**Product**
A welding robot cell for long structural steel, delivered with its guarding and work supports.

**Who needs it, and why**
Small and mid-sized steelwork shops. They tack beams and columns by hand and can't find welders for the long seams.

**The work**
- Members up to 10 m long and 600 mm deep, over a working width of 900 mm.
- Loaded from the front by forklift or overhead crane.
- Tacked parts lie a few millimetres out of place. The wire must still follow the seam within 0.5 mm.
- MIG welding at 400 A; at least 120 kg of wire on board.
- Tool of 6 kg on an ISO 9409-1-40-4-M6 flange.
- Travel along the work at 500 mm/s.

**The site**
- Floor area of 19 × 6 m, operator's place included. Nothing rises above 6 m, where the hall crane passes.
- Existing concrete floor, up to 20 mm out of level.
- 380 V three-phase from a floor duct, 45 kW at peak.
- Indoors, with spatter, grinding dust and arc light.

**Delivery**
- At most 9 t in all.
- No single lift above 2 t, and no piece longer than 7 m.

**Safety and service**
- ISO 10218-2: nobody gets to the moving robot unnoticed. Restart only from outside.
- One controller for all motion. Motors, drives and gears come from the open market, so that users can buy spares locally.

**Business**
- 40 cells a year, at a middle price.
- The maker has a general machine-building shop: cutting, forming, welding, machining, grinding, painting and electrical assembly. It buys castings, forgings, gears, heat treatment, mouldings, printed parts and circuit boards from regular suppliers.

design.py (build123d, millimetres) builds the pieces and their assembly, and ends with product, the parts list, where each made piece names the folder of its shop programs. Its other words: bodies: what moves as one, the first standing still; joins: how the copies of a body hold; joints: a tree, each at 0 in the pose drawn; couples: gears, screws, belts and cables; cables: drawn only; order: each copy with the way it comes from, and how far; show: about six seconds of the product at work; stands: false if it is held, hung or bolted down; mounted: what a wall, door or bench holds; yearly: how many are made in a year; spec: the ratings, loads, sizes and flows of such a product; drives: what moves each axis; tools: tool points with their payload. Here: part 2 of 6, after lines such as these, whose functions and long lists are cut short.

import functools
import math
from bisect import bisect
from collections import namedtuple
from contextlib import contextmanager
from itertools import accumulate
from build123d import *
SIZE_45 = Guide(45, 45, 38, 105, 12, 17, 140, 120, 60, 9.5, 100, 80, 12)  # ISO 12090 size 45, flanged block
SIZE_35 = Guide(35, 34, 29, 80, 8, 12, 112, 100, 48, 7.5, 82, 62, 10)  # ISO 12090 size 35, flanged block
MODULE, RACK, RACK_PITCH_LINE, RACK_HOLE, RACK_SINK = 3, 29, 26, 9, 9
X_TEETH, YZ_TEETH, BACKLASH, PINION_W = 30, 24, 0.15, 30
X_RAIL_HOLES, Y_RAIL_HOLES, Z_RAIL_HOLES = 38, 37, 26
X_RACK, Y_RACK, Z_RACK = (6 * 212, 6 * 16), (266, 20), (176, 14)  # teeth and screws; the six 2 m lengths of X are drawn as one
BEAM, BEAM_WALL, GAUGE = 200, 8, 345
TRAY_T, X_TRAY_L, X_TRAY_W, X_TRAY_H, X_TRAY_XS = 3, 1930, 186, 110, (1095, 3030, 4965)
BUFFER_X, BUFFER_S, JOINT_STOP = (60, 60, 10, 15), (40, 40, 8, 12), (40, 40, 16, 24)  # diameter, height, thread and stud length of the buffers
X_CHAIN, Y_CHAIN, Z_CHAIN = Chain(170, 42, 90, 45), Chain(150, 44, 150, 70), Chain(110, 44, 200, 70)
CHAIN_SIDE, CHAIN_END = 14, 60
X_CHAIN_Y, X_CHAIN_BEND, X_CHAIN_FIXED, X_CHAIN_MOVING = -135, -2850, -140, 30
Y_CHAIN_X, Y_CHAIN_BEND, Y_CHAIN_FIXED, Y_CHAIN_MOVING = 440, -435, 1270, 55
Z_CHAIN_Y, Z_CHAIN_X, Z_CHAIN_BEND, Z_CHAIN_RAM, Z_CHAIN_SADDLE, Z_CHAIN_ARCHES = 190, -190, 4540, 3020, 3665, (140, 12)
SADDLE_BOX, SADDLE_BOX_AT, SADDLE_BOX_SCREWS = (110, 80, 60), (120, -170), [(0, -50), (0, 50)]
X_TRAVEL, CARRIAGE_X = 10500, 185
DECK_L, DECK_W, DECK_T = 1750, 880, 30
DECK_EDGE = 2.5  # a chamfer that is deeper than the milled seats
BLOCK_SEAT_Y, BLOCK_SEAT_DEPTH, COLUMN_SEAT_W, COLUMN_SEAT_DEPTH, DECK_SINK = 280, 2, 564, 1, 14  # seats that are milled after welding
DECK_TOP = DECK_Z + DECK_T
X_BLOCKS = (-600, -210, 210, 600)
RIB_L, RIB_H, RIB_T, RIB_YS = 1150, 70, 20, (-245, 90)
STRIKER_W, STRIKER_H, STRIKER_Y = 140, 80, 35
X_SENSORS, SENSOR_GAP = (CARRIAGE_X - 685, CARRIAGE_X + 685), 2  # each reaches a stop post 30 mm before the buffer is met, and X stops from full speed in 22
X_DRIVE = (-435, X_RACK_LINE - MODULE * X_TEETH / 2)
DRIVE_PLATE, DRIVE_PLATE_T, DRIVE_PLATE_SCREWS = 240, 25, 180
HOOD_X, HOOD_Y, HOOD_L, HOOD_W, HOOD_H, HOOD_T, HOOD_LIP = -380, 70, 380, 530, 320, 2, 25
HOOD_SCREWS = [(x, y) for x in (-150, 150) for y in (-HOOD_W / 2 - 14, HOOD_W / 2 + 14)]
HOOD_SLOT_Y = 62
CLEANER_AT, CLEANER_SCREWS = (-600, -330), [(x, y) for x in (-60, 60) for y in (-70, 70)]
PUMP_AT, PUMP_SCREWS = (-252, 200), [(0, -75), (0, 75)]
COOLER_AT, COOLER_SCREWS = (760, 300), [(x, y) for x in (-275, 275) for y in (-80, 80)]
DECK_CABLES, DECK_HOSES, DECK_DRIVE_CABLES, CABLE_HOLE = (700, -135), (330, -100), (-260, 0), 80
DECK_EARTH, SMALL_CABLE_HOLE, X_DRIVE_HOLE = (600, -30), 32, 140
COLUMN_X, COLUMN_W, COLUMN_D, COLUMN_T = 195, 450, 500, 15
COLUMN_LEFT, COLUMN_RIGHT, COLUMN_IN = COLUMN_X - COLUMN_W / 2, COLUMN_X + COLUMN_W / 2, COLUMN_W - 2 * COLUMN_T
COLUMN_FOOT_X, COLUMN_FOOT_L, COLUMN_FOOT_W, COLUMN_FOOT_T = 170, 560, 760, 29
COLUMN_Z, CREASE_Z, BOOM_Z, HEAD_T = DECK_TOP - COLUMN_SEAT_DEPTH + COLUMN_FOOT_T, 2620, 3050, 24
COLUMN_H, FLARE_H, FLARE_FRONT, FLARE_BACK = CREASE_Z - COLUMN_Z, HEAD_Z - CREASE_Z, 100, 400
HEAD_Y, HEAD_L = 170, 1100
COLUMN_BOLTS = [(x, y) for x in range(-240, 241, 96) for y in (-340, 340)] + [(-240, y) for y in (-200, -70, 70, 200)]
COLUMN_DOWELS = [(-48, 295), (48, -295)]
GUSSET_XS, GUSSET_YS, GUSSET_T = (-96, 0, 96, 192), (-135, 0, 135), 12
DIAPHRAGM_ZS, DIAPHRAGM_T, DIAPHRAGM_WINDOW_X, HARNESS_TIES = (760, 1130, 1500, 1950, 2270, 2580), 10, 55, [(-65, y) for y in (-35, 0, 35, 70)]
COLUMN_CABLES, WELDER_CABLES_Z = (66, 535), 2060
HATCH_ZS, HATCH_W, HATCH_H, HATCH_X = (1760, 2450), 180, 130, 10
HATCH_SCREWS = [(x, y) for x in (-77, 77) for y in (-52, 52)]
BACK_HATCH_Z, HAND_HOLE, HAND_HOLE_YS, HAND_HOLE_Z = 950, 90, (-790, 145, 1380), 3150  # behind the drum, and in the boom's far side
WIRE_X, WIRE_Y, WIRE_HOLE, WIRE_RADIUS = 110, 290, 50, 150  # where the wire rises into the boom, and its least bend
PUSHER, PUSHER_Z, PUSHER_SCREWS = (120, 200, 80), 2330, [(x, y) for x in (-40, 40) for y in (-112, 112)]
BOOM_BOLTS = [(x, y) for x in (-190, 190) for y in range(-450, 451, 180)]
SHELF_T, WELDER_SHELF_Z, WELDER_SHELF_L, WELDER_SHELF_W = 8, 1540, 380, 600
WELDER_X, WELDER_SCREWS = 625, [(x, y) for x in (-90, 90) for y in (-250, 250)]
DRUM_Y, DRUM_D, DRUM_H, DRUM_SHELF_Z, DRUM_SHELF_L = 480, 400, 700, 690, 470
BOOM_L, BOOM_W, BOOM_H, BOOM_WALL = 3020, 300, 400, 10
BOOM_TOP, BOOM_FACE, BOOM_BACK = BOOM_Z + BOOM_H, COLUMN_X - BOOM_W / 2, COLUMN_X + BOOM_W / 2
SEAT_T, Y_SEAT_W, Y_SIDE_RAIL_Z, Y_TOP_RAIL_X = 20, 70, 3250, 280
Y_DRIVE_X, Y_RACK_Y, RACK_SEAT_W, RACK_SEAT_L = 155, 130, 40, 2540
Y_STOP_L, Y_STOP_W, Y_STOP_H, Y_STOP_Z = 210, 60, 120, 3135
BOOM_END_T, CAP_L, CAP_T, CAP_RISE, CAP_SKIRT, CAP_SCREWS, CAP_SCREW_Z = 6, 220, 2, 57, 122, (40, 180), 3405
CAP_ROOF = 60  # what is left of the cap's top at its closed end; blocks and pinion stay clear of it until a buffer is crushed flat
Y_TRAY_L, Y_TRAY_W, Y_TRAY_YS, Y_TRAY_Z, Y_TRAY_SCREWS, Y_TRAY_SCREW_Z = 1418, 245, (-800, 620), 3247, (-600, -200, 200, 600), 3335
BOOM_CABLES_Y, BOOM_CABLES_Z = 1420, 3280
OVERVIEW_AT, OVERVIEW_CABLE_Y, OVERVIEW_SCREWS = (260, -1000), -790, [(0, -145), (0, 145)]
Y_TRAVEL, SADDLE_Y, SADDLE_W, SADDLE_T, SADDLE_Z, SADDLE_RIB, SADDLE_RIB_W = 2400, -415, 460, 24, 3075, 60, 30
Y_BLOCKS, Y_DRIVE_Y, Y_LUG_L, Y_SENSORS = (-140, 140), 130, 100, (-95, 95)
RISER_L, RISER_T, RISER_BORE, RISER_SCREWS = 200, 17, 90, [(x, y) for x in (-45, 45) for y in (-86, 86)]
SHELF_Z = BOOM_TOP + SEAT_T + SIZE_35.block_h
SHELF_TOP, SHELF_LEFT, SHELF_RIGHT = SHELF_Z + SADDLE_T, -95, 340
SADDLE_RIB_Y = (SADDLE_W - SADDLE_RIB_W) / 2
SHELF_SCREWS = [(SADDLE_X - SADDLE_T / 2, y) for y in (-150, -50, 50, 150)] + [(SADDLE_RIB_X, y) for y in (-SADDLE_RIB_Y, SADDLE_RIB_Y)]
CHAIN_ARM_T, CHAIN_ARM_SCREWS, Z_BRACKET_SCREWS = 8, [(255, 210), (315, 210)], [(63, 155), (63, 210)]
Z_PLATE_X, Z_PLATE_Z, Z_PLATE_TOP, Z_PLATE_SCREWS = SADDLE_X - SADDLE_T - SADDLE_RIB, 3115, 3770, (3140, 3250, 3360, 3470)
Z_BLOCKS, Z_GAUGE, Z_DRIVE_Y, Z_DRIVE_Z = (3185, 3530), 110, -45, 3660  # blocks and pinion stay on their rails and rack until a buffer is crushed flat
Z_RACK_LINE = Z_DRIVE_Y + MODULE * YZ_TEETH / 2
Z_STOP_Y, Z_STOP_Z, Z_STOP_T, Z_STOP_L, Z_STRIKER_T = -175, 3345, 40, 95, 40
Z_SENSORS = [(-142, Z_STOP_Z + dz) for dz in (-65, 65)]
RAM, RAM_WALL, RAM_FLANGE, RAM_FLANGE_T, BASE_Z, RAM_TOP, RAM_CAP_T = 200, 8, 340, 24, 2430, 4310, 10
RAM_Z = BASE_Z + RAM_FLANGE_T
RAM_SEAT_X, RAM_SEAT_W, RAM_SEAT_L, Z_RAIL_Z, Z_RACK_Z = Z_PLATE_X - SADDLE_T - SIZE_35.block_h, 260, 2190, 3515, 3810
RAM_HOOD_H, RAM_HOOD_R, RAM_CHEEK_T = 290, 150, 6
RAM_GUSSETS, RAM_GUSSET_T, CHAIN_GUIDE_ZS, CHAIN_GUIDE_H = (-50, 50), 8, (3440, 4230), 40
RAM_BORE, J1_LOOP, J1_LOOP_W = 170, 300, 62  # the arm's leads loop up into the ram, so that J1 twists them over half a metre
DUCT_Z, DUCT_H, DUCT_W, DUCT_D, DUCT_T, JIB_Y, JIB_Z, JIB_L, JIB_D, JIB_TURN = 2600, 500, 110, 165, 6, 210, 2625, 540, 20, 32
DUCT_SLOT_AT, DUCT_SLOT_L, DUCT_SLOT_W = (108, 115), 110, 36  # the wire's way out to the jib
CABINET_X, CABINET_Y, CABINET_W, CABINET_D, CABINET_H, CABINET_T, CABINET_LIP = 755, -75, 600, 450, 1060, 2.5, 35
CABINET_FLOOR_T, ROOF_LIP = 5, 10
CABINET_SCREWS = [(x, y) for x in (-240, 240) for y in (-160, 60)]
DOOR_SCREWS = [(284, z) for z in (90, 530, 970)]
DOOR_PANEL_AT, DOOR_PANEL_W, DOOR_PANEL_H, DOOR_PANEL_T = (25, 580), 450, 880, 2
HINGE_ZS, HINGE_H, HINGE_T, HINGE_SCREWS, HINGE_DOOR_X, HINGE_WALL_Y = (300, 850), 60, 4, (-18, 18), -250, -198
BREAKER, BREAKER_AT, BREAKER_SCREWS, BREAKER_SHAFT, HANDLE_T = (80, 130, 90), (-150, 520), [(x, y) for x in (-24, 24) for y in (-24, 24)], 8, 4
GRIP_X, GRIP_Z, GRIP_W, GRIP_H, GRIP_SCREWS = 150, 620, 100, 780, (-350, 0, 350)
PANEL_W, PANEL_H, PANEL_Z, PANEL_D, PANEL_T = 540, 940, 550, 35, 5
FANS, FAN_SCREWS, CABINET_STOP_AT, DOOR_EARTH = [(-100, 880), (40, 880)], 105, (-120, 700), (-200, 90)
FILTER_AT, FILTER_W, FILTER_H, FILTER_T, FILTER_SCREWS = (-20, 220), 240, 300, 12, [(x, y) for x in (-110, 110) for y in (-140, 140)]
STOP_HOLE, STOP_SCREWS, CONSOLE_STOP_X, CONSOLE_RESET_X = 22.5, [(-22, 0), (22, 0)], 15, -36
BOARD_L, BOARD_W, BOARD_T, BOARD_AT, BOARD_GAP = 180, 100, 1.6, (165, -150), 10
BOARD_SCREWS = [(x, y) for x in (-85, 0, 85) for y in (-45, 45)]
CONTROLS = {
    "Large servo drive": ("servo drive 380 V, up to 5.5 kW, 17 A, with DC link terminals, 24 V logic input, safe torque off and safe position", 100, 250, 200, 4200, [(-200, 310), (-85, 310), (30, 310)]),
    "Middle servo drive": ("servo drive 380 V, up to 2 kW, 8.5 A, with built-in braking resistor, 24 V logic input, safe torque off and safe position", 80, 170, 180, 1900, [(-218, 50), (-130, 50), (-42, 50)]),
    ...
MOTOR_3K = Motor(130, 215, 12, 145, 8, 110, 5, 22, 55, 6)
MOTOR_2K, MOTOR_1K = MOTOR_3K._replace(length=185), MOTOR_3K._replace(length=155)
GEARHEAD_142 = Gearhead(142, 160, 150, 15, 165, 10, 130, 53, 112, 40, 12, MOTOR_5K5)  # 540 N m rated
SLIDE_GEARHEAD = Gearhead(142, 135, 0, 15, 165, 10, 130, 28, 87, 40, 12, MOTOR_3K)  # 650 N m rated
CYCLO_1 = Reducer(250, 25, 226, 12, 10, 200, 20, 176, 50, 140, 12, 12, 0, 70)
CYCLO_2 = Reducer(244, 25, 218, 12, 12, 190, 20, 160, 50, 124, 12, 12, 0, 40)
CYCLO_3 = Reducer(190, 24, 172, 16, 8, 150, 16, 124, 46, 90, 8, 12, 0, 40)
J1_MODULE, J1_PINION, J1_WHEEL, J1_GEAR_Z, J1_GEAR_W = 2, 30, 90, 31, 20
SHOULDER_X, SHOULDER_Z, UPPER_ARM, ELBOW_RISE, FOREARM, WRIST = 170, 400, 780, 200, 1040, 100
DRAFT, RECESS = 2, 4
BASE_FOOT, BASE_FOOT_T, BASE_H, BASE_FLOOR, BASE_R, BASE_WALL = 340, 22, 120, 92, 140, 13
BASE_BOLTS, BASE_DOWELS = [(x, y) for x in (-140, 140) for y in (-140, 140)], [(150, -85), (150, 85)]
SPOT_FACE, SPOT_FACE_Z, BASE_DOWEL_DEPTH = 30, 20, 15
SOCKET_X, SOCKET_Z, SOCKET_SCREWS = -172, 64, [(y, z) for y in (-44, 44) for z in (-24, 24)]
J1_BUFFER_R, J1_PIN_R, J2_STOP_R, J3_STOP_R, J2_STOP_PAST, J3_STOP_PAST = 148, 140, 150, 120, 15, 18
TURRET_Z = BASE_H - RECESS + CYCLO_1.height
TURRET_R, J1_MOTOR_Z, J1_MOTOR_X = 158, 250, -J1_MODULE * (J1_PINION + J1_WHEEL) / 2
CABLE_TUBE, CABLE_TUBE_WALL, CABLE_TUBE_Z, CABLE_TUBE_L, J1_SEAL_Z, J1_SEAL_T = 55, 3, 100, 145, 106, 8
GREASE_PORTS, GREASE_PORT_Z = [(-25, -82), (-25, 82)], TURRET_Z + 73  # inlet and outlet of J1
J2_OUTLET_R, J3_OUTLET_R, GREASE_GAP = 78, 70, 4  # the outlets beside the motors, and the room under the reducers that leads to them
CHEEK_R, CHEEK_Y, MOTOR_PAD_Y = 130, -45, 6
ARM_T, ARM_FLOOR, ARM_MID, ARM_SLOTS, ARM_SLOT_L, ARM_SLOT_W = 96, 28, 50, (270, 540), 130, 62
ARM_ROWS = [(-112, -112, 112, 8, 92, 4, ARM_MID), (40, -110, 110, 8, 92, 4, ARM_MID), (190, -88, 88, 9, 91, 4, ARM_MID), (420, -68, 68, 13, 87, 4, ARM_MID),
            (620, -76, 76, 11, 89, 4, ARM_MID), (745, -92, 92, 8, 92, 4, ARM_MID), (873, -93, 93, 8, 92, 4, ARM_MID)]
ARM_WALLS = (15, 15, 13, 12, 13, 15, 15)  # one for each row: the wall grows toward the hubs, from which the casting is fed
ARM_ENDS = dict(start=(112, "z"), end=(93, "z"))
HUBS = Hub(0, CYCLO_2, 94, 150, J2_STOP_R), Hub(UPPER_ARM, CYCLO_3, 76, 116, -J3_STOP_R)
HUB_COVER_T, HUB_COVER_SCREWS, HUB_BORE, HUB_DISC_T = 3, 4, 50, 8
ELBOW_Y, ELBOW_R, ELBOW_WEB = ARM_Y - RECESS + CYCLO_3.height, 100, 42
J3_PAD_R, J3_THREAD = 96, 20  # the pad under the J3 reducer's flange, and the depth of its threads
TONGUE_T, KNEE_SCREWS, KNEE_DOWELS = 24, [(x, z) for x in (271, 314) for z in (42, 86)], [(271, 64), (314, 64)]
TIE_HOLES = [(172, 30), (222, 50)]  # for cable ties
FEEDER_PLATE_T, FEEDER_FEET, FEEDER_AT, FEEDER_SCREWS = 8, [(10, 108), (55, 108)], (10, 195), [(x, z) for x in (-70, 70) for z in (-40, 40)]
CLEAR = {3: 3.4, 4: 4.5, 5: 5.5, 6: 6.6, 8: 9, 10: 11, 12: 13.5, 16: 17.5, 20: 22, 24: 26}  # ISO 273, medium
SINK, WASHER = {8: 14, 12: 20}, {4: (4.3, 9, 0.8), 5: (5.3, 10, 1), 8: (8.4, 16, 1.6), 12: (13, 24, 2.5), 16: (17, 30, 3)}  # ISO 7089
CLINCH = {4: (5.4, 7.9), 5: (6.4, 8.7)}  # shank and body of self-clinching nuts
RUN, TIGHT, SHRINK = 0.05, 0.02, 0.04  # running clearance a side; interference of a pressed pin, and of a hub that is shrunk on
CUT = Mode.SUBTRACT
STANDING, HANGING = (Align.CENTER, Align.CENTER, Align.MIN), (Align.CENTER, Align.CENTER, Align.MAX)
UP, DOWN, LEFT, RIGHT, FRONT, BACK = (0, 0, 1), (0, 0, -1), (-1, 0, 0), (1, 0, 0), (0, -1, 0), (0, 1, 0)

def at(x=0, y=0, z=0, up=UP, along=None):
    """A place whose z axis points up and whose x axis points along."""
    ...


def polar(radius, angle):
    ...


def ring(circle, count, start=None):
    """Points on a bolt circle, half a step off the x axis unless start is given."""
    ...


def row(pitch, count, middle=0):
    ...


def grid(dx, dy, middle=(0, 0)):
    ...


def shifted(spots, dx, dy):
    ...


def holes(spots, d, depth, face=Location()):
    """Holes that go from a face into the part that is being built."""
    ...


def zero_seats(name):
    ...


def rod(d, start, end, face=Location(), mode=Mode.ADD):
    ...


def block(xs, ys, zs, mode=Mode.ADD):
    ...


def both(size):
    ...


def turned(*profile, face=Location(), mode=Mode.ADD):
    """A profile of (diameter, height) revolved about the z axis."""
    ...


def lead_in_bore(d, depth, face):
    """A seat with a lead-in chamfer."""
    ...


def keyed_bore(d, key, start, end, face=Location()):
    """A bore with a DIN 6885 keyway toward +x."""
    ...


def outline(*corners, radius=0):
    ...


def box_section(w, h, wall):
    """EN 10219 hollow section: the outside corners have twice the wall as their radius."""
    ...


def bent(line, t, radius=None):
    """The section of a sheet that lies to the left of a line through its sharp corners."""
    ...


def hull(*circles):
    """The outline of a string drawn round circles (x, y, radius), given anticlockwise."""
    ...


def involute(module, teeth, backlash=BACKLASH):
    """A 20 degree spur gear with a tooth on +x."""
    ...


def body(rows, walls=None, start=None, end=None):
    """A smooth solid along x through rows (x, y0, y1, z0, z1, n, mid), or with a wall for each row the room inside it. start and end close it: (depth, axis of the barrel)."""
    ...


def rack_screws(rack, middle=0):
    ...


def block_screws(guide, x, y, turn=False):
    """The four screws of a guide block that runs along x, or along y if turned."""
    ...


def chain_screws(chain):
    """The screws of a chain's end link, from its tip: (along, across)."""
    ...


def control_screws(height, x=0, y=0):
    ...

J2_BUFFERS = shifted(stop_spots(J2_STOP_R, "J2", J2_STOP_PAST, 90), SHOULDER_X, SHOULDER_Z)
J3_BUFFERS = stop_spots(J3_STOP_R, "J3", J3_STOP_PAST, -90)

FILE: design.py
def make_glide_channel():
    """Beyond the chain's fixed end, its upper run slides on this at the height of the lower run."""
    w, h = X_CHAIN.width / 2 - 5, X_CHAIN.height
    with BuildPart() as channel:
        extrude(Plane.YZ * bent([(w, 0), (w, h), (-w, h), (-w, 0)], HOOD_T), X_TRAY_L / 2, both=True)
    return channel.part


# ======================================================================== carriage
X_BLOCK_SCREWS = [spot for x in X_BLOCKS for y in (-GAUGE, GAUGE) for spot in block_screws(SIZE_45, CARRIAGE_X + x, y)]


def deck_plate():
    """The deck before its seats and edges are milled."""
    with BuildPart() as deck:
        with BuildSketch():
            RectangleRounded(DECK_L, DECK_W, 15)
        extrude(amount=DECK_T)
        top = at(-CARRIAGE_X, 0, DECK_T)
        holes([X_DRIVE], X_DRIVE_HOLE, DECK_T, top)
        holes([DECK_CABLES, DECK_HOSES, DECK_DRIVE_CABLES], CABLE_HOLE, DECK_T, top)
        holes(X_BLOCK_SCREWS, CLEAR[12], DECK_T, top)
        holes(X_BLOCK_SCREWS, SINK[12], DECK_SINK, top)
        holes(shifted(COLUMN_BOLTS, COLUMN_FOOT_X, 0), 24, DECK_T, top)
        holes(shifted(COLUMN_DOWELS, COLUMN_FOOT_X, 0), 16, DECK_T, top)
        holes(grid(DRIVE_PLATE_SCREWS, DRIVE_PLATE_SCREWS, X_DRIVE), 16, DECK_T, top)
        holes([(x, 0) for x in X_SENSORS], 12, DECK_T, top)
        holes(shifted(CABINET_SCREWS, CABINET_X, CABINET_Y) + shifted(CLEANER_SCREWS, *CLEANER_AT) + shifted(COOLER_SCREWS, *COOLER_AT) + [DECK_EARTH], 8, DECK_T, top)
        holes(shifted(HOOD_SCREWS, HOOD_X, HOOD_Y) + shifted(PUMP_SCREWS, *PUMP_AT) + shifted(chain_screws(X_CHAIN), X_CHAIN_MOVING, X_CHAIN_Y), 6, DECK_T, top)
    return deck.part


def make_deck():
    with BuildPart() as deck:
        add(deck_plate())
        chamfer([edge for face in deck.faces().filter_by(Axis.Z).sort_by(SortBy.AREA)[-2:] for edge in face.outer_wire().edges()], DECK_EDGE)
        for side in (-1, 1):
            block(both(DECK_L), (side * BLOCK_SEAT_Y, side * DECK_W / 2), (0, BLOCK_SEAT_DEPTH), CUT)
        block([COLUMN_FOOT_X - CARRIAGE_X + x for x in both(COLUMN_SEAT_W)], both(DECK_W), (DECK_T - COLUMN_SEAT_DEPTH, DECK_T), CUT)
    return deck.part


def make_deck_rib():
    with BuildPart() as rib:
        Box(RIB_L, RIB_T, RIB_H, align=HANGING)
    return rib.part


def make_x_striker():
    with BuildPart() as striker:
        Box(STRIKER_W, RIB_T, STRIKER_H, align=HANGING)
    return striker.part


def gearhead_seat(head, t):
    """The pilot bore and the four threads that take a gearhead, in a plate t thick."""
    lead_in_bore(head.pilot, t, at(z=t))
    holes(ring(head.circle, 4), head.screw, t, at(z=t))


def make_drive_plate():
    with BuildPart() as plate:
        with BuildSketch():
            RectangleRounded(DRIVE_PLATE, DRIVE_PLATE, 15)
        extrude(amount=DRIVE_PLATE_T)
        gearhead_seat(GEARHEAD_142, DRIVE_PLATE_T)
        holes(grid(DRIVE_PLATE_SCREWS, DRIVE_PLATE_SCREWS), 19, DRIVE_PLATE_T, at(z=DRIVE_PLATE_T))  # play to set the mesh
    return plate.part


def make_drive_riser():
    """Carries the gearhead of Y or Z, and slides on its screws to set the mesh."""
    with BuildPart() as riser:
        Box(SLIDE_GEARHEAD.frame, RISER_L, RISER_T, align=STANDING)
        gearhead_seat(SLIDE_GEARHEAD, RISER_T)
        holes(RISER_SCREWS, 15, RISER_T, at(z=RISER_T))
    return riser.part


def riser_seat(face):
    holes([(0, 0)], RISER_BORE, SADDLE_T, face)
    holes(RISER_SCREWS, 12, SADDLE_T, face)


def pinion(module, teeth, width, length, hub, bore, key):
    """Teeth from z = 0, then a hub, on a keyed shaft."""
    with BuildPart() as gear:
        extrude(involute(module, teeth), width)
        rod(hub, width, length)
        keyed_bore(bore, key, 0, length)
        turned((bore - 1, length - 1), (bore + 1, length), (bore - 1, length), mode=CUT)
    return gear.part


X_PINION, SLIDE_PINION = [(MODULE, teeth, PINION_W, head.reach - head.shoulder, 62, head.shaft - SHRINK, head.key) for teeth, head in ((X_TEETH, GEARHEAD_142), (YZ_TEETH, SLIDE_GEARHEAD))]
J1_HUB, J1_SET_SCREW_Z = 40, 32
ARM_PINION = (J1_MODULE, J1_PINION, J1_GEAR_W + 2, 40, J1_HUB, MOTOR_2K.shaft + TIGHT, MOTOR_2K.key)


def make_x_pinion():
    return pinion(*X_PINION)


def make_slide_pinion():
    return pinion(*SLIDE_PINION)


def make_j1_pinion():
    """It slides onto the motor's shaft, and a set screw bears on the key."""
    with BuildPart() as gear:
        add(pinion(*ARM_PINION))
        holes([(0, 0)], 5, J1_HUB / 2, at(J1_HUB / 2, 0, J1_SET_SCREW_Z, RIGHT))
    return gear.part


def make_drive_hood():
    w = HOOD_W / 2
    with BuildPart() as hood:
        extrude(Plane.YZ * bent([(w + HOOD_LIP, HOOD_T), (w, HOOD_T), (w, HOOD_H), (-w, HOOD_H), (-w, HOOD_T), (-w - HOOD_LIP, HOOD_T)], HOOD_T), HOOD_L / 2, both=True)
        holes(HOOD_SCREWS, 7.5, HOOD_T, at(z=HOOD_T))
    return hood.part


def make_hood_end():
    with BuildPart() as end:
        with BuildSketch() as sheet:
            Rectangle(HOOD_W, HOOD_H, align=(Align.CENTER, Align.MIN))
            fillet(sheet.vertices().group_by(Axis.Y)[-1], 2.5 * HOOD_T)
            with Locations((HOOD_SLOT_Y - HOOD_Y, 0)):
                SlotCenterToCenter(16, 20, rotation=90, mode=CUT)  # cable way
        extrude(amount=HOOD_T)
    return end.part


# ======================================================================== column
def make_column_foot():
    with BuildPart() as foot:
        with BuildSketch():
            RectangleRounded(COLUMN_FOOT_L, COLUMN_FOOT_W, 15)
        extrude(amount=COLUMN_FOOT_T)
        top = at(z=COLUMN_FOOT_T)
        holes(COLUMN_BOLTS, CLEAR[24], COLUMN_FOOT_T, top)
        holes(COLUMN_DOWELS, 16, COLUMN_FOOT_T, top)
        holes(shifted([DECK_HOSES], -COLUMN_FOOT_X, 0), CABLE_HOLE, COLUMN_FOOT_T, top)
    return foot.part


def make_column_side():
    with BuildPart() as side:
        block(both(COLUMN_D), (0, COLUMN_H), (0, COLUMN_T))
        holes([(COLUMN_CABLES[0], COLUMN_CABLES[1] - COLUMN_Z)], CABLE_HOLE, COLUMN_T, at(z=COLUMN_T))
    return side.part


def hatch_opening(x, z):
    with BuildSketch() as opening:
        with Locations((x, z - COLUMN_Z)):
            RectangleRounded(HATCH_W - 50, HATCH_H - 40, 25)
    extrude(opening.sketch, COLUMN_T, mode=CUT)
    holes(shifted(HATCH_SCREWS, x, z - COLUMN_Z), 6, COLUMN_T, at(z=COLUMN_T))


def make_column_front():
    with BuildPart() as front:
        block(both(COLUMN_IN), (0, COLUMN_H), (0, COLUMN_T))
        for z in HATCH_ZS:
            hatch_opening(HATCH_X, z)
    return front.part


def make_column_back():
    with BuildPart() as back:
        block(both(COLUMN_IN), (0, COLUMN_H), (0, COLUMN_T))
        holes([(0, WELDER_CABLES_Z - COLUMN_Z)], CABLE_HOLE + 20, COLUMN_T, at(z=COLUMN_T))  # the welder's cables
        holes(shifted(PUSHER_SCREWS, WIRE_X - COLUMN_X, PUSHER_Z - COLUMN_Z), 6, COLUMN_T, at(z=COLUMN_T))
        hatch_opening(0, BACK_HATCH_Z)
    return back.part


def make_diaphragm():
    """The cables rise along one edge of its window, and are tied to it."""
    with BuildPart() as plate:
        with BuildSketch() as sheet:
            Rectangle(COLUMN_IN, COLUMN_D - 2 * COLUMN_T)
            chamfer(sheet.vertices(), 25)
            with Locations((DIAPHRAGM_WINDOW_X, 0)):
                RectangleRounded(200, 260, 30, mode=CUT)
        extrude(amount=DIAPHRAGM_T)
        holes(HARNESS_TIES, 15, DIAPHRAGM_T, at(z=DIAPHRAGM_T))
    return plate.part


def make_head_side():
    d = COLUMN_D / 2
    with BuildPart() as side:
        extrude(outline((-d, 0), (d, 0), (d + FLARE_BACK, FLARE_H), (-d - FLARE_FRONT, FLARE_H)), COLUMN_T)
    return side.part


def flare_length(flare):
    """A sloping plate of the head stops where its square edge meets the plate above."""
    return round(math.hypot(flare, FLARE_H) - COLUMN_T * flare / FLARE_H - 0.5)


def make_head_front():
    with BuildPart() as plate:
        block(both(COLUMN_IN), (0, flare_length(FLARE_FRONT)), (-COLUMN_T, 0))
    return plate.part


def make_head_back():
    with BuildPart() as plate:
        block(both(COLUMN_IN), (0, flare_length(FLARE_BACK)), (-COLUMN_T, 0))
        up_slope = ((WIRE_Y - COLUMN_D / 2) * math.hypot(FLARE_BACK, FLARE_H) + COLUMN_T / 2 * FLARE_H) / FLARE_BACK
        holes([(COLUMN_X - WIRE_X, round(up_slope))], WIRE_HOLE, COLUMN_T)
    return plate.part


def head_plate(bolt):
    with BuildPart() as plate:
        with BuildSketch():
            RectangleRounded(COLUMN_W, HEAD_L, 10)
        extrude(amount=HEAD_T)
        holes(BOOM_BOLTS, bolt, HEAD_T, at(z=HEAD_T))
        holes([(0, -HEAD_Y)], CABLE_HOLE + 20, HEAD_T, at(z=HEAD_T))
        holes([(WIRE_X - COLUMN_X, WIRE_Y - HEAD_Y)], WIRE_HOLE, HEAD_T, at(z=HEAD_T))
    return plate.part


def make_head_plate():
    return head_plate(20)


def make_boom_flange():
    return head_plate(CLEAR[20])


def gusset(reach, height, t):
    with BuildPart() as plate:
        extrude(outline((15, 0), (reach, 0), (reach, 15), (15, height), (0, height), (0, 15)), t)
    return plate.part


def make_column_gusset():
    return gusset(115, 160, GUSSET_T)


def make_side_gusset():
    return gusset(70, 120, GUSSET_T)


def make_hatch_cover():
    with BuildPart() as cover:
        with BuildSketch():
            RectangleRounded(HATCH_W, HATCH_H, 15)
            with Locations(*HATCH_SCREWS):
                Circle(CLEAR[6] / 2, mode=CUT)
        extrude(amount=TRAY_T)
    return cover.part


def make_welder_shelf():
    with BuildPart() as shelf:
        block((0, WELDER_SHELF_L), both(WELDER_SHELF_W), (0, SHELF_T))
        holes(shifted(WELDER_SCREWS, WELDER_X - COLUMN_RIGHT, 0), CLEAR[8], SHELF_T, at(z=SHELF_T))
    return shelf.part


def make_welder_bracket():
    return gusset(WELDER_SHELF_L - 30, 115, SHELF_T)


def make_drum_shelf():
    with BuildPart() as shelf:
        with BuildSketch() as sheet:
            Rectangle(COLUMN_W, DRUM_SHELF_L, align=(Align.CENTER, Align.MIN))
            fillet(sheet.vertices().group_by(Axis.Y)[-1], 30)
        extrude(amount=SHELF_T)
    return shelf.part


def make_drum_bracket():
    return gusset(DRUM_SHELF_L - 60, 170, SHELF_T)


def make_drum_rim():
    """Three upright sides that keep the drum on its shelf."""
    w, far = DRUM_D / 2 + 2 + TRAY_T, DRUM_Y - COLUMN_D / 2 + DRUM_D / 2 + 2 + TRAY_T
    with BuildPart() as rim:
        extrude(bent([(w, far - 330), (w, far), (-w, far), (-w, far - 330)], TRAY_T), 100)
    return rim.part


# ======================================================================== boom
Y_RAIL_SCREWS = row(SIZE_35.pitch, Y_RAIL_HOLES)
CAP_YS = [side * (BOOM_L / 2 + BOOM_END_T + CAP_T - y) for side in (-1, 1) for y in CAP_SCREWS]


def make_boom():
    with BuildPart() as boom:
        extrude(Plane.XZ * box_section(BOOM_W, BOOM_H, BOOM_WALL), BOOM_L / 2, both=True)
        middle = BOOM_Z + BOOM_H / 2
        right, left, under = at(BOOM_W / 2, 0, -middle, RIGHT), at(-BOOM_W / 2, 0, -middle, LEFT, FRONT), at(-COLUMN_X, 0, -BOOM_H / 2, DOWN)
        for face in (left, right):
            holes([(y, CAP_SCREW_Z) for y in CAP_YS], 6, BOOM_WALL, face)
        holes([(tray + y, Y_TRAY_SCREW_Z) for tray in Y_TRAY_YS for y in Y_TRAY_SCREWS], 8, BOOM_WALL, right)
        holes([(BOOM_CABLES_Y, BOOM_CABLES_Z)], CABLE_HOLE, BOOM_WALL, right)
        holes([(COLUMN_X, 0)], CABLE_HOLE, BOOM_WALL, under)
        holes([(x, -y) for x, y in shifted(OVERVIEW_SCREWS, *OVERVIEW_AT)], 6, BOOM_WALL, under)
        holes([(OVERVIEW_AT[0], -OVERVIEW_CABLE_Y), (WIRE_X, -WIRE_Y)], SMALL_CABLE_HOLE, BOOM_WALL, under)
        holes([(y, HAND_HOLE_Z) for y in HAND_HOLE_YS], HAND_HOLE, BOOM_WALL, right)
        holes([spot for y in HAND_HOLE_YS for spot in shifted(HATCH_SCREWS, y, HAND_HOLE_Z)], 6, BOOM_WALL, right)
    return boom.part


def make_y_seat():
    with BuildPart() as seat:
        Box(BOOM_L - 20, Y_SEAT_W, SEAT_T, align=STANDING)
        holes([(x, 0) for x in Y_RAIL_SCREWS], SIZE_35.screw, SEAT_T, at(z=SEAT_T))
    return seat.part


def make_rack_seat():
    with BuildPart() as seat:
        Box(RACK_SEAT_L, RACK_SEAT_W, SEAT_T, align=STANDING)
        holes([(x, 0) for x in rack_screws(Y_RACK)], 8, SEAT_T, at(z=SEAT_T))
    return seat.part


def make_y_stop():
    with BuildPart() as stop:
        Box(Y_STOP_W, Y_STOP_H, Y_STOP_L, align=HANGING)
        holes([(0, 0)], BUFFER_S[2], 18)
    return stop.part


def make_boom_end():
    step = Y_STOP_Z + Y_STOP_H / 2
    with BuildPart() as end:
        extrude(outline((BOOM_FACE - Y_STOP_W, BOOM_Z), (BOOM_BACK, BOOM_Z), (BOOM_BACK, BOOM_TOP), (BOOM_FACE, BOOM_TOP), (BOOM_FACE, step), (BOOM_FACE - Y_STOP_W, step), radius=4), BOOM_END_T)
    return end.part


def make_boom_cap():
    """The top is at z = 0 and the closed end at y = 0."""
    w, gap = BOOM_W / 2 + CAP_T, 2.5 * CAP_T + 1
    with BuildPart() as cap:
        extrude(Plane.XZ.offset(-gap) * bent([(w, -CAP_SKIRT), (w, 0), (-w, 0), (-w, -CAP_SKIRT)], CAP_T), -(CAP_L - gap))
        extrude(Plane.YZ * bent([(CAP_L / 3, 0), (0, 0), (0, -CAP_RISE - 10)], CAP_T), w - gap, both=True)
        with BuildSketch(Plane.XY.offset(-CAP_T)):
            with Locations((0, CAP_L)):
                RectangleRounded(BOOM_W - 28, 2 * (CAP_L - CAP_ROOF), 10)  # the way of the blocks and the pinion
        extrude(amount=CAP_T, mode=CUT)
        holes([(y, CAP_SCREW_Z - BOOM_TOP - CAP_RISE) for y in CAP_SCREWS], CLEAR[6], 2 * w, at(x=w, up=RIGHT))
    return cap.part


def make_y_tray():
    with BuildPart() as tray:
        extrude(Plane.XZ * bent([(0, 108), (0, 0), (Y_TRAY_W, 0), (Y_TRAY_W, 60)], TRAY_T), Y_TRAY_L / 2, both=True)
        holes([(y, Y_TRAY_SCREW_Z - Y_TRAY_Z) for y in Y_TRAY_SCREWS], CLEAR[8], TRAY_T, at(x=TRAY_T, up=RIGHT))
        holes([(Y_CHAIN_X - BOOM_BACK + x, Y_CHAIN_FIXED - Y_TRAY_YS[1] + y) for y, x in chain_screws(Y_CHAIN)], CLEAR[6], TRAY_T, at(z=TRAY_T))
    return tray.part


# ======================================================================== saddle
SIDE_BLOCK_SCREWS = [spot for y in Y_BLOCKS for spot in block_screws(SIZE_35, y, Y_SIDE_RAIL_Z)]
TOP_BLOCK_SCREWS = [spot for y in Y_BLOCKS for spot in block_screws(SIZE_35, Y_TOP_RAIL_X, y, turn=True)]
Z_BLOCK_SCREWS = [spot for y in (-Z_GAUGE, Z_GAUGE) for z in Z_BLOCKS for spot in block_screws(SIZE_35, y, z, turn=True)]
Z_PLATE_SPOTS = [(y, z) for y in (-SADDLE_RIB_Y, SADDLE_RIB_Y) for z in Z_PLATE_SCREWS]


def make_saddle_plate():
    with BuildPart() as plate:
        block(both(SADDLE_W), (0, SHELF_Z - SADDLE_Z), (0, SADDLE_T))
        face = at(0, -SADDLE_Z, SADDLE_T)
        holes(SIDE_BLOCK_SCREWS, CLEAR[10], SADDLE_T, face)
        holes([(y, Y_STOP_Z) for y in Y_SENSORS], 12, SADDLE_T, face)
        holes([(y, 0) for _, y in SHELF_SCREWS[:4]], 12, 30, at(0, SHELF_Z - SADDLE_Z, SADDLE_T / 2, BACK))
    return plate.part


def make_saddle_rib():
    height = SHELF_Z - SADDLE_Z
    with BuildPart() as rib:
        Box(SADDLE_RIB, SADDLE_RIB_W, height, align=STANDING)
        holes([(0, z - SADDLE_Z) for z in Z_PLATE_SCREWS], 12, 32, at(x=-SADDLE_RIB / 2, up=LEFT, along=FRONT))
        holes([(0, 0)], 12, 30, at(z=height))
    return rib.part


def make_y_lug():
    with BuildPart() as lug:
        Box(Y_LUG_L, 60, Y_STOP_W, align=STANDING)
    return lug.part


def make_saddle_shelf():
    with BuildPart() as shelf:
        with BuildSketch():
            with Locations(((SHELF_LEFT + SHELF_RIGHT) / 2, 0)):
                RectangleRounded(SHELF_RIGHT - SHELF_LEFT, SADDLE_W, 10)
        extrude(amount=SADDLE_T)
        top = at(z=SADDLE_T)
        riser_seat(top * Pos(Y_DRIVE_X, Y_DRIVE_Y))
        holes(TOP_BLOCK_SCREWS, CLEAR[10], SADDLE_T, top)
        holes(SHELF_SCREWS, CLEAR[12], SADDLE_T, top)
        holes(CHAIN_ARM_SCREWS + Z_BRACKET_SCREWS, 8, SADDLE_T, top)
        holes(shifted(SADDLE_BOX_SCREWS, *SADDLE_BOX_AT), 6, SADDLE_T, top)
    return shelf.part


def make_z_plate():
    with BuildPart() as plate:
        with BuildSketch() as sheet:
            Rectangle(SADDLE_W, Z_PLATE_TOP - Z_PLATE_Z, align=(Align.CENTER, Align.MIN))
            chamfer(sheet.vertices().group_by(Axis.Y)[-1], 60)
        extrude(amount=SADDLE_T)
        face = at(0, -Z_PLATE_Z, SADDLE_T)
        riser_seat(face * Pos(Z_DRIVE_Y, Z_DRIVE_Z) * Rot(0, 0, 90))
        holes(Z_BLOCK_SCREWS, CLEAR[10], SADDLE_T, face)
        holes(Z_PLATE_SPOTS, CLEAR[12], SADDLE_T, face)
        holes(Z_SENSORS, 12, SADDLE_T, face)
    return plate.part


Z_STOP_REACH = SIZE_35.block_h + Z_STRIKER_T / 2


def make_z_stop():
    with BuildPart() as stop:
        block((0, Z_STOP_L), both(50), both(Z_STOP_T))
        holes([(Z_STOP_REACH, 0)], BUFFER_S[2], Z_STOP_T, at(z=Z_STOP_T / 2))
    return stop.part


def make_chain_arm():
    left, right, tip = Y_CHAIN_X - Y_CHAIN.width / 2 - 8, Y_CHAIN_X + Y_CHAIN.width / 2 + 8, Y_CHAIN_MOVING - SADDLE_Y
    with BuildPart() as arm:
        extrude(outline((238, 190), (SHELF_RIGHT, 190), (SHELF_RIGHT, 250), (right, tip - CHAIN_END), (right, tip + 5), (left, tip + 5), (238, 260), radius=8), CHAIN_ARM_T)
        holes(CHAIN_ARM_SCREWS, CLEAR[8], CHAIN_ARM_T, at(z=CHAIN_ARM_T))
        holes([(Y_CHAIN_X + x, tip + y) for y, x in chain_screws(Y_CHAIN)], 6, CHAIN_ARM_T, at(z=CHAIN_ARM_T))
    return arm.part


Z_BRACKET_X, Z_BRACKET_T = Z_CHAIN_X + Z_CHAIN.radius + Z_CHAIN.height / 2, 6


def make_chain_bracket():
    with BuildPart() as bracket:
        extrude(Plane.XZ * bent([(0, Z_CHAIN_SADDLE + CHAIN_END - SHELF_TOP), (0, 0), (46, 0)], Z_BRACKET_T), Z_CHAIN.width / 2 + 5, both=True)
        holes(shifted(Z_BRACKET_SCREWS, -Z_BRACKET_X, -Z_CHAIN_Y), CLEAR[8], Z_BRACKET_T, at(z=Z_BRACKET_T))
        holes([(y, Z_CHAIN_SADDLE - SHELF_TOP - z) for z, y in chain_screws(Z_CHAIN)], 6, Z_BRACKET_T, at(x=Z_BRACKET_T, up=RIGHT))
    return bracket.part


# ======================================================================== ram
Z_RAIL_SCREWS = row(SIZE_35.pitch, Z_RAIL_HOLES, Z_RAIL_Z)
Z_RACK_HOLE = Z_RACK_LINE + RACK_PITCH_LINE - RACK_HOLE


def make_ram_tube():
    with BuildPart() as tube:
        extrude(box_section(RAM, RAM, RAM_WALL), RAM_TOP - RAM_Z)
    return tube.part


def make_ram_seat():
    """x runs down the ram, y across it."""
    with BuildPart() as seat:
        Box(RAM_SEAT_L, RAM_SEAT_W, SEAT_T, align=STANDING)
        middle = RAM_Z + RAM_SEAT_L / 2
        holes([(middle - z, y) for z in Z_RAIL_SCREWS for y in (-Z_GAUGE, Z_GAUGE)], SIZE_35.screw, SEAT_T, at(z=SEAT_T))
        holes([(middle - z, Z_RACK_HOLE) for z in rack_screws(Z_RACK, Z_RACK_Z)], 8, SEAT_T, at(z=SEAT_T))
        holes([(-60, 0), (60, 0)], 12, 25, at(-RAM_SEAT_L / 2, 0, SEAT_T / 2, LEFT))  # for eye bolts, by which a crane holds the ram while the Z motor is out
    return seat.part


def make_ram_flange():
    with BuildPart() as flange:
        with BuildSketch():
            RectangleRounded(RAM_FLANGE, RAM_FLANGE, 30)
        extrude(amount=RAM_FLANGE_T)
        top = at(z=RAM_FLANGE_T)
        holes([(0, 0)], RAM_BORE, RAM_FLANGE_T, top)
        holes(BASE_BOLTS, 16, RAM_FLANGE_T, top)
        holes(BASE_DOWELS, 10, RAM_FLANGE_T, top)
    return flange.part


def make_ram_gusset():
    return gusset(60, 110, RAM_GUSSET_T)


def make_ram_cap():
    with BuildPart() as cap:
        block((-RAM / 2 - 40, RAM / 2), both(RAM_SEAT_W), (0, RAM_CAP_T))
    return cap.part


def make_hood_cheek():
    with BuildPart() as cheek:
        with BuildSketch() as sheet:
            Rectangle(RAM - HOOD_T, RAM_HOOD_H - HOOD_T, align=(Align.MAX, Align.MIN))
            fillet(sheet.vertices().sort_by_distance((-RAM, RAM_HOOD_H))[0], RAM_HOOD_R)
        extrude(amount=RAM_CHEEK_T)
    return cheek.part


def make_hood_skin():
    with BuildPart() as skin:
        extrude(bent([(0, RAM_HOOD_H), (-RAM, RAM_HOOD_H), (-RAM, 0)], HOOD_T, RAM_HOOD_R), RAM / 2, both=True)
    return skin.part


def make_ram_striker():
    with BuildPart() as striker:
        Box(70, 60, Z_STRIKER_T, align=HANGING)
    return striker.part


DUCT_X = Z_CHAIN_X - Z_CHAIN.radius - Z_CHAIN.height / 2 - DUCT_T

def make_cable_duct():
    with BuildPart() as duct:
        extrude(bent([(DUCT_W, DUCT_D), (0, DUCT_D), (0, 0), (DUCT_W, 0)], DUCT_T), DUCT_H)
        holes([(Z_CHAIN_Y - RAM / 2 + y, Z_CHAIN_RAM - DUCT_Z - z) for z, y in chain_screws(Z_CHAIN)], 6, DUCT_T, at(x=DUCT_T, up=RIGHT))
        with BuildSketch(Plane.YZ):
            with Locations(DUCT_SLOT_AT):
                SlotOverall(DUCT_SLOT_L, DUCT_SLOT_W, rotation=90)
        extrude(amount=DUCT_T, mode=CUT)
    return duct.part


def make_chain_guide():
    """Keeps the long run of the Z chain from swinging away from the ram."""
    with BuildPart() as guide:
        extrude(bent([(0, DUCT_D - 35), (0, 0), (DUCT_W, 0)], DUCT_T), CHAIN_GUIDE_H)
    return guide.part


def make_conduit_jib():
    with BuildPart() as jib:
        with BuildSketch(Plane.YZ.offset(-JIB_D)):
            Circle(JIB_D / 2)
        extrude(amount=JIB_L + JIB_D)
        split(bisect_by=Plane((0, 0, 0), z_dir=(*polar(1, JIB_TURN), 0)))
    return jib.part


# ======================================================================== cabinet
SHELL_H = CABINET_H - CABINET_FLOOR_T - CABINET_T
SIDE_NUTS = [spot for fan in FANS for spot in grid(FAN_SCREWS, FAN_SCREWS, fan)] + shifted(STOP_SCREWS, *CABINET_STOP_AT) + shifted(FILTER_SCREWS, *FILTER_AT)
GRIP_NUTS = [(GRIP_X, GRIP_Z + z) for z in GRIP_SCREWS]
HINGE_DOOR_NUTS, HINGE_WALL_NUTS = [[(across, z + dz) for z in HINGE_ZS for dz in HINGE_SCREWS] for across in (HINGE_DOOR_X, HINGE_WALL_Y)]
DOORWAY_W = CABINET_W - 2 * CABINET_LIP


def make_cabinet_floor():
    with BuildPart() as floor:
        with BuildSketch():
            RectangleRounded(CABINET_W, CABINET_D, 2.5 * CABINET_T)
            with Locations((DECK_CABLES[0] - CABINET_X, DECK_CABLES[1] - CABINET_Y)):
                Circle(CABLE_HOLE / 2, mode=CUT)
            with Locations(*shifted([DECK_EARTH, (X_SENSORS[1], 0)], -CABINET_X, -CABINET_Y)):
                Circle(SMALL_CABLE_HOLE / 2, mode=CUT)
            with Locations(*CABINET_SCREWS):
                Circle(CLEAR[8] / 2, mode=CUT)
        extrude(amount=CABINET_FLOOR_T)
    return floor.part


def make_cabinet_shell():
    """Heights are counted from the deck."""
    w, d = CABINET_W / 2, CABINET_D / 2
    with BuildPart() as shell:
        extrude(Pos(0, 0, CABINET_FLOOR_T) * bent([(w - CABINET_LIP, -d), (w, -d), (w, d), (-w, d), (-w, -d), (CABINET_LIP - w, -d)], CABINET_T), SHELL_H)
        right, left = at(x=w, up=RIGHT), at(x=CABINET_T - w, up=RIGHT)
        holes(DOOR_SCREWS, CLINCH[5][0], CABINET_T, at(y=-d, up=FRONT))
        holes([(COLUMN_CABLES[0] - CABINET_Y, COLUMN_CABLES[1] - DECK_TOP)], CABLE_HOLE, CABINET_T, left)
        holes(HINGE_WALL_NUTS, CLINCH[5][0], CABINET_T, left)
        holes([CABINET_STOP_AT], STOP_HOLE, CABINET_T, right)
        holes([BREAKER_AT], BREAKER_SHAFT + 5, CABINET_T, right)
        holes(shifted(BREAKER_SCREWS, *BREAKER_AT), CLEAR[5], CABINET_T, right)
        holes(FANS, 114, CABINET_T, right)
        holes(SIDE_NUTS, CLINCH[4][0], CABINET_T, right)
        with BuildSketch(Plane(right)):
            with Locations(*[(FILTER_AT[0], z) for z in row(16, 16, FILTER_AT[1])]):
                SlotOverall(FILTER_W - 40, 8)  # air inlet
        extrude(amount=-CABINET_T, mode=CUT)
    return shell.part


def make_door_sill():
    """Completes the frame on which the door's gasket bears, above and below."""
    with BuildPart() as sill:
        block(both(DOORWAY_W), (0, CABINET_LIP), (-CABINET_T, 0))
    return sill.part


def make_cabinet_roof():
    with BuildPart() as roof:
        with BuildSketch():
            with Locations((0, -ROOF_LIP / 2)):
                RectangleRounded(CABINET_W, CABINET_D + ROOF_LIP, 2.5 * CABINET_T)
        extrude(amount=CABINET_T)
    return roof.part


def make_mounting_panel():
    w = PANEL_W / 2
    with BuildPart() as panel:
        extrude(Plane.XZ * bent([(w, -PANEL_D), (w, 0), (-w, 0), (-w, -PANEL_D)], PANEL_T), PANEL_H / 2, both=True)
        holes([spot for _, _, height, _, _, places in CONTROLS.values() for x, y in places for spot in control_screws(height, x, y)], 5, PANEL_T)
        holes(shifted(BOARD_SCREWS, *BOARD_AT), 3, PANEL_T)
    return panel.part


def make_cabinet_door():
    with BuildPart() as door:
        with BuildSketch():
            with Locations((0, CABINET_H / 2)):
                RectangleRounded(CABINET_W - 12, CABINET_H - 12, 6)
        extrude(amount=CABINET_T)
        holes(DOOR_SCREWS, CLEAR[5], CABINET_T, at(z=CABINET_T))
        holes(GRIP_NUTS + HINGE_DOOR_NUTS, CLINCH[5][0], CABINET_T, at(z=CABINET_T))
        holes([DOOR_EARTH], 6, CABINET_T, at(z=CABINET_T))
    return door.part


def make_door_panel():
    with BuildPart() as panel:
        with BuildSketch():
            with Locations(DOOR_PANEL_AT):
                RectangleRounded(DOOR_PANEL_W, DOOR_PANEL_H, 6)
        extrude(amount=DOOR_PANEL_T)
        holes(GRIP_NUTS, CLEAR[6], DOOR_PANEL_T, at(z=DOOR_PANEL_T))
    return panel.part


def make_door_grip():
    w = GRIP_W / 2
    with BuildPart() as grip:
        extrude(Plane.XZ * bent([(-w, 16), (-w, 0), (w, 0), (w, 16)], HOOD_T), GRIP_H / 2, both=True)
        holes([(0, y) for y in GRIP_SCREWS], CLEAR[5], HOOD_T, at(z=HOOD_T))
    return grip.part


def make_brake_board():
    with BuildPart() as board:
        block(both(BOARD_L), both(BOARD_W), (0, BOARD_T))
        holes(BOARD_SCREWS, 3.2, BOARD_T, at(z=BOARD_T))
    return board.part


# ======================================================================== arm
def tapped_depth(screw):
    return 1.5 * screw + 4


def reducer_seat(reducer, face, depth=None, thread=None):
    """The spigot's bore and the threads of a reducer's flange."""
    lead_in_bore(reducer.spigot, depth or reducer.spigot_l + 1, face)
    holes(ring(reducer.circle, reducer.count), reducer.screw, thread or tapped_depth(reducer.screw), face)


def motor_seat(motor, face, depth, thread=None):
    lead_in_bore(motor.pilot, depth, face)
    holes(ring(motor.circle, 4), motor.screw, thread or tapped_depth(motor.screw) + 2, face)


def drafted(sketch, start, end, radius=0):
    """An outline in x and z, drawn out along y from start, with draft; radius rounds its far edge."""
    with BuildPart() as part:
        extrude(Plane.XZ.offset(-start) * sketch, abs(end - start), dir=(0, math.copysign(1, end - start), 0), taper=DRAFT)
        if radius:
            fillet(part.faces().sort_by(Axis.Y)[-1 if end > start else 0].edges(), radius)
    return part.part


def inside_corners(part):
    """The edges at which two faces of a part meet in a hollow corner."""
    normals = {}
    for face in part.faces():
        for edge in face.edges():
            normals.setdefault(edge, []).append(face.normal_at(edge @ 0.5))
    return [edge for edge, (a, *b) in normals.items() if b and a.dot(b[0]) < 0.9 and part.is_inside(edge @ 0.5 + (a - b[0]).normalized() * 0.3)]


@functools.cache
def base_hull():
    with BuildPart() as base:
        with BuildSketch():
            RectangleRounded(BASE_FOOT, BASE_FOOT, 28)
        extrude(amount=BASE_FOOT_T, taper=DRAFT)
        turned((0, 0), (2 * BASE_R + 4, 0), (2 * BASE_R - 8, BASE_H), (0, BASE_H))
        with BuildSketch():
            with Locations((SOCKET_X + 40, 0)):
                RectangleRounded(90, 132, 12)
        extrude(amount=BASE_H, taper=DRAFT)
        fillet(inside_corners(base.part), 10)
    return base.part


@functools.cache
def base_room():
    inside = 2 * (BASE_R - BASE_WALL)
    with BuildPart() as room:
        turned((0, 0), (inside + 4, 0), (inside - 8, BASE_FLOOR - 14), (inside - 36, BASE_FLOOR), (0, BASE_FLOOR))
    return room.part


def make_arm_base():
    with BuildPart() as base:
        add(base_hull())
        add(base_room(), mode=CUT)
        top = at(z=BASE_H)
        lead_in_bore(CYCLO_1.output, RECESS, top)
        holes([(0, 0)], CYCLO_1.bore, BASE_H, top)
        holes(ring(CYCLO_1.out_circle, CYCLO_1.out_count), CLEAR[CYCLO_1.out_screw], BASE_H, top)
        holes([(-J1_BUFFER_R, 0)], JOINT_STOP[2], tapped_depth(JOINT_STOP[2]), top)
        holes(BASE_BOLTS, CLEAR[16], BASE_FOOT_T, at(z=BASE_FOOT_T))
        holes(BASE_BOLTS, SPOT_FACE, BASE_FOOT_T - SPOT_FACE_Z, at(z=BASE_FOOT_T))
        holes(BASE_DOWELS, 10, BASE_DOWEL_DEPTH, at(up=DOWN))
        block((SOCKET_X - 10, SOCKET_X), both(150), (0, BASE_H), CUT)
        back = at(SOCKET_X, 0, SOCKET_Z, LEFT, FRONT)
        holes([(0, -8)], 44, 60, back)
        holes(SOCKET_SCREWS, 5, 14, back)
        zero_seats("Arm base")
    return base.part


def cheek_pad():
    return hull((*J2_BUFFERS[0], 24), (*J2_BUFFERS[1], 24), (SHOULDER_X, SHOULDER_Z, CHEEK_R - 3))


def j2_motor_pad():
    with BuildSketch() as pad:
        with Locations((SHOULDER_X, SHOULDER_Z)):
            Circle(96)
    return pad.sketch


@functools.cache
def turret_hull(stock=0):
    """Foot, motor boss and cheek; stock raises the two pads on the cheek."""
    boss = outline((J1_MOTOR_X - 76, TURRET_Z + 10), (J1_MOTOR_X + 76, TURRET_Z + 10), (J1_MOTOR_X + 76, J1_MOTOR_Z + 5), (J1_MOTOR_X - 76, J1_MOTOR_Z + 5), radius=7)
    cheek = hull((*J2_BUFFERS[0], 31), (68, TURRET_Z + 52, 30), (125, TURRET_Z + 46, 30), (*J2_BUFFERS[1], 31), (SHOULDER_X, SHOULDER_Z, CHEEK_R + 4))
    with BuildPart() as turret:
        with BuildSketch(Plane.YZ.shift_origin((0, 0, TURRET_Z))) as half:
            Polygon((0, 0), (TURRET_R, 0), (TURRET_R - 4, 66), (0, 80), align=None)
            fillet(half.vertices().sort_by_distance((TURRET_R, 66))[0], 62)
        revolve(axis=Axis.Z)
        add(drafted(boss, 0, 72, 4) + drafted(boss, 0, -72, 4))
        fillet(inside_corners(turret.part), 6)
        with BuildPart() as plate:
            add(drafted(cheek, 3, CHEEK_Y + 6, 4))
            fillet(plate.faces().sort_by(Axis.Y)[-1].edges(), 3)
        fillet(inside_corners(turret.part), 14)
        add(drafted(j2_motor_pad(), 0, MOTOR_PAD_Y + stock))
        fillet(inside_corners(turret.part), 2)
        add(drafted(cheek_pad(), CHEEK_Y + 6, CHEEK_Y - stock))
    return turret.part


def make_turret():
    with BuildPart() as turret:
        add(turret_hull())
        block((J1_MOTOR_X - 80, J1_MOTOR_X + 80), both(160), (J1_MOTOR_Z, J1_MOTOR_Z + 10), CUT)
        under, top = at(z=TURRET_Z, up=DOWN), at(J1_MOTOR_X, 0, J1_MOTOR_Z)
        reducer_seat(CYCLO_1, under)
        holes([(0, 0)], J1_MODULE * J1_WHEEL + 12, J1_GEAR_Z + J1_GEAR_W + 3, under)
        holes([(0, 0)], CABLE_TUBE, 90, under)
        holes([(J1_PIN_R, 0)], 16, 32, under)
        holes(GREASE_PORTS, 8, 22, at(z=GREASE_PORT_Z))
        motor_seat(MOTOR_2K, top, MOTOR_2K.pilot_l + 1)
        holes([(0, 0)], J1_MODULE * J1_PINION + 12, J1_MOTOR_Z - TURRET_Z - J1_GEAR_Z + 4, top)
        outer = at(y=CHEEK_Y, up=FRONT)
        reducer_seat(CYCLO_2, outer * Pos(SHOULDER_X, SHOULDER_Z), CYCLO_2.spigot_l + GREASE_GAP)
        holes(J2_BUFFERS, JOINT_STOP[2], tapped_depth(JOINT_STOP[2]), outer)
        inner = at(SHOULDER_X, MOTOR_PAD_Y, SHOULDER_Z, BACK)
        motor_seat(MOTOR_3K, inner, MOTOR_PAD_Y - CHEEK_Y)
        holes([(J2_OUTLET_R, 0)], 8, MOTOR_PAD_Y - CHEEK_Y, inner)
        zero_seats("Turret")
    return turret.part


def make_cable_tube():
    """Keeps the J1 grease in and the cables off the gears; it turns with the turret in the base's seal."""
    bore = CABLE_TUBE - 2 * CABLE_TUBE_WALL
    with BuildPart() as tube:
        rod(CABLE_TUBE - RUN, 0, CABLE_TUBE_L)
        rod(bore, 0, CABLE_TUBE_L, mode=CUT)
    return tube.part


def hub_cover_circle(hub):
    return hub.opening + 18


@functools.cache
def upper_arm_hull(stock=0):
    """x runs from the shoulder to the elbow, and z away from the reducers."""
    with BuildPart() as arm:
        add(body(ARM_ROWS, **ARM_ENDS))
        for hub in HUBS:
            extrude(Pos(hub.x, 0, ARM_FLOOR) * hull((0, 0, hub.radius), (hub.pin, 0, 20)), ARM_FLOOR + stock, dir=DOWN, taper=DRAFT)
            with Locations((hub.x, 0, ARM_T - ARM_FLOOR)):
                Cone(hub.opening / 2 + 18, hub.opening / 2 + 17, ARM_FLOOR + stock, align=STANDING)
    return arm.part


@functools.cache
def upper_arm_room():
    with BuildPart() as room:
        add(body(ARM_ROWS, ARM_WALLS, **ARM_ENDS))
        for hub in HUBS:
            rod(2 * hub.radius + 50, 0, ARM_FLOOR, at(hub.x), CUT)
    return room.part


def arm_slots():
    """The cables' way in and out of the upper arm."""
    with BuildSketch() as slots:
        with Locations(*[(x, 0) for x in ARM_SLOTS]):
            RectangleRounded(ARM_SLOT_L, ARM_SLOT_W, 15)
    return slots.sketch


def make_upper_arm():
    with BuildPart() as arm:
        add(upper_arm_hull())
        add(upper_arm_room(), mode=CUT)
        for hub in HUBS:
            inner, outer = at(hub.x, up=DOWN), at(hub.x, 0, ARM_T)
            lead_in_bore(hub.reducer.output, RECESS, inner)
            holes([(0, 0)], HUB_BORE, ARM_MID, inner)
            holes(ring(hub.reducer.out_circle, hub.reducer.out_count), CLEAR[hub.reducer.out_screw], ARM_FLOOR, inner)
            holes([(hub.pin, 0)], 16, ARM_FLOOR + 5, inner)
            holes([(0, 0)], hub.opening, ARM_T - ARM_MID, outer)
            holes(ring(hub_cover_circle(hub), HUB_COVER_SCREWS), 5, 14, outer)
        extrude(arm_slots(), ARM_MID - 5, mode=CUT)
        holes([(x, 0) for x in ARM_SLOTS], 6, ARM_T - ARM_MID, at(z=ARM_T))  # for hose clamps
        zero_seats("Upper arm")
    return arm.part


def hub_disc(hub):
    """Spreads the load of the screw heads over the casting, shuts the grease room, and carries its nipple."""
    with BuildPart() as disc:
        rod(hub.opening - 3, 0, HUB_DISC_T)
        holes(ring(hub.reducer.out_circle, hub.reducer.out_count), CLEAR[hub.reducer.out_screw], HUB_DISC_T, at(z=HUB_DISC_T))
        holes([(0, 0)], 8, HUB_DISC_T, at(z=HUB_DISC_T))
    return disc.part


def make_shoulder_disc():
    return hub_disc(HUBS[0])


def make_elbow_disc():
    return hub_disc(HUBS[1])


def hub_cover(hub):
    with BuildPart() as cover:
        with BuildSketch():
            Circle(hub.opening / 2 + 17)
            with Locations(*ring(hub_cover_circle(hub), HUB_COVER_SCREWS)):
                Circle(CLEAR[5] / 2, mode=CUT)
        extrude(amount=HUB_COVER_T)
    return cover.part


def make_shoulder_cover():
    return hub_cover(HUBS[0])


def make_elbow_cover():
    return hub_cover(HUBS[1])


def elbow_pad():
    return hull((0, 0, J3_PAD_R), (*J3_BUFFERS[0], 21), (*J3_BUFFERS[1], 21))


def j3_motor_pad():
    return hull((0, 0, 94), (*FEEDER_FEET[1], 16), (*FEEDER_FEET[0], 16))


def knee_pad(grow=0):
    return hull(*[(*KNEE_SCREWS[k], 16 + grow) for k in (0, 2, 3, 1)])


@functools.cache
def elbow_hull(stock=0):
    """The web from the J3 seat to the knee; stock raises its three pads."""
    knee = [(*KNEE_SCREWS[k], 20) for k in (2, 3, 1)]
    with BuildPart() as elbow:
        add(drafted(hull((0, 0, ELBOW_R), *knee[:2]), 0, -ELBOW_WEB, 8))
        add(drafted(hull((0, 0, ELBOW_R - 2), (*J3_BUFFERS[0], 30), (*FEEDER_FEET[1], 24), (*J3_BUFFERS[1], 30)), 0, -ELBOW_WEB + 1, 6))
        add(drafted(knee_pad(3), 0, -ELBOW_WEB + 2, 6))
        add(drafted(hull((175, 26, 22), (232, 52, 14), (170, 62, 14)), -ELBOW_WEB, -14, 6), mode=CUT)
        add(drafted(elbow_pad(), -ELBOW_WEB + 8, ELBOW_Y - stock))
        for pad in (j3_motor_pad(), knee_pad()):
            add(drafted(pad, 0, MOTOR_PAD_Y + stock))
        fillet(inside_corners(elbow.part), 2.5)
    return elbow.part


def make_elbow():
    with BuildPart() as elbow:
        add(elbow_hull())
        outer, inner = at(y=ELBOW_Y, up=FRONT), at(y=MOTOR_PAD_Y, up=BACK)
        reducer_seat(CYCLO_3, outer, CYCLO_3.spigot_l + GREASE_GAP, J3_THREAD)
        holes(J3_BUFFERS, JOINT_STOP[2], tapped_depth(JOINT_STOP[2]), outer)
        motor_seat(MOTOR_1K, inner, MOTOR_PAD_Y - ELBOW_Y)
        holes([(x, -z) for x, z in FEEDER_FEET + KNEE_DOWELS], 8, 18, inner)
        holes([(x, -z) for x, z in KNEE_SCREWS], 10, 26, inner)
        holes([(x, -z) for x, z in TIE_HOLES], 7, ELBOW_WEB, inner)
        holes([(J3_OUTLET_R, 0)], 8, MOTOR_PAD_Y - ELBOW_Y, inner)
        zero_seats("Elbow")
    return elbow.part
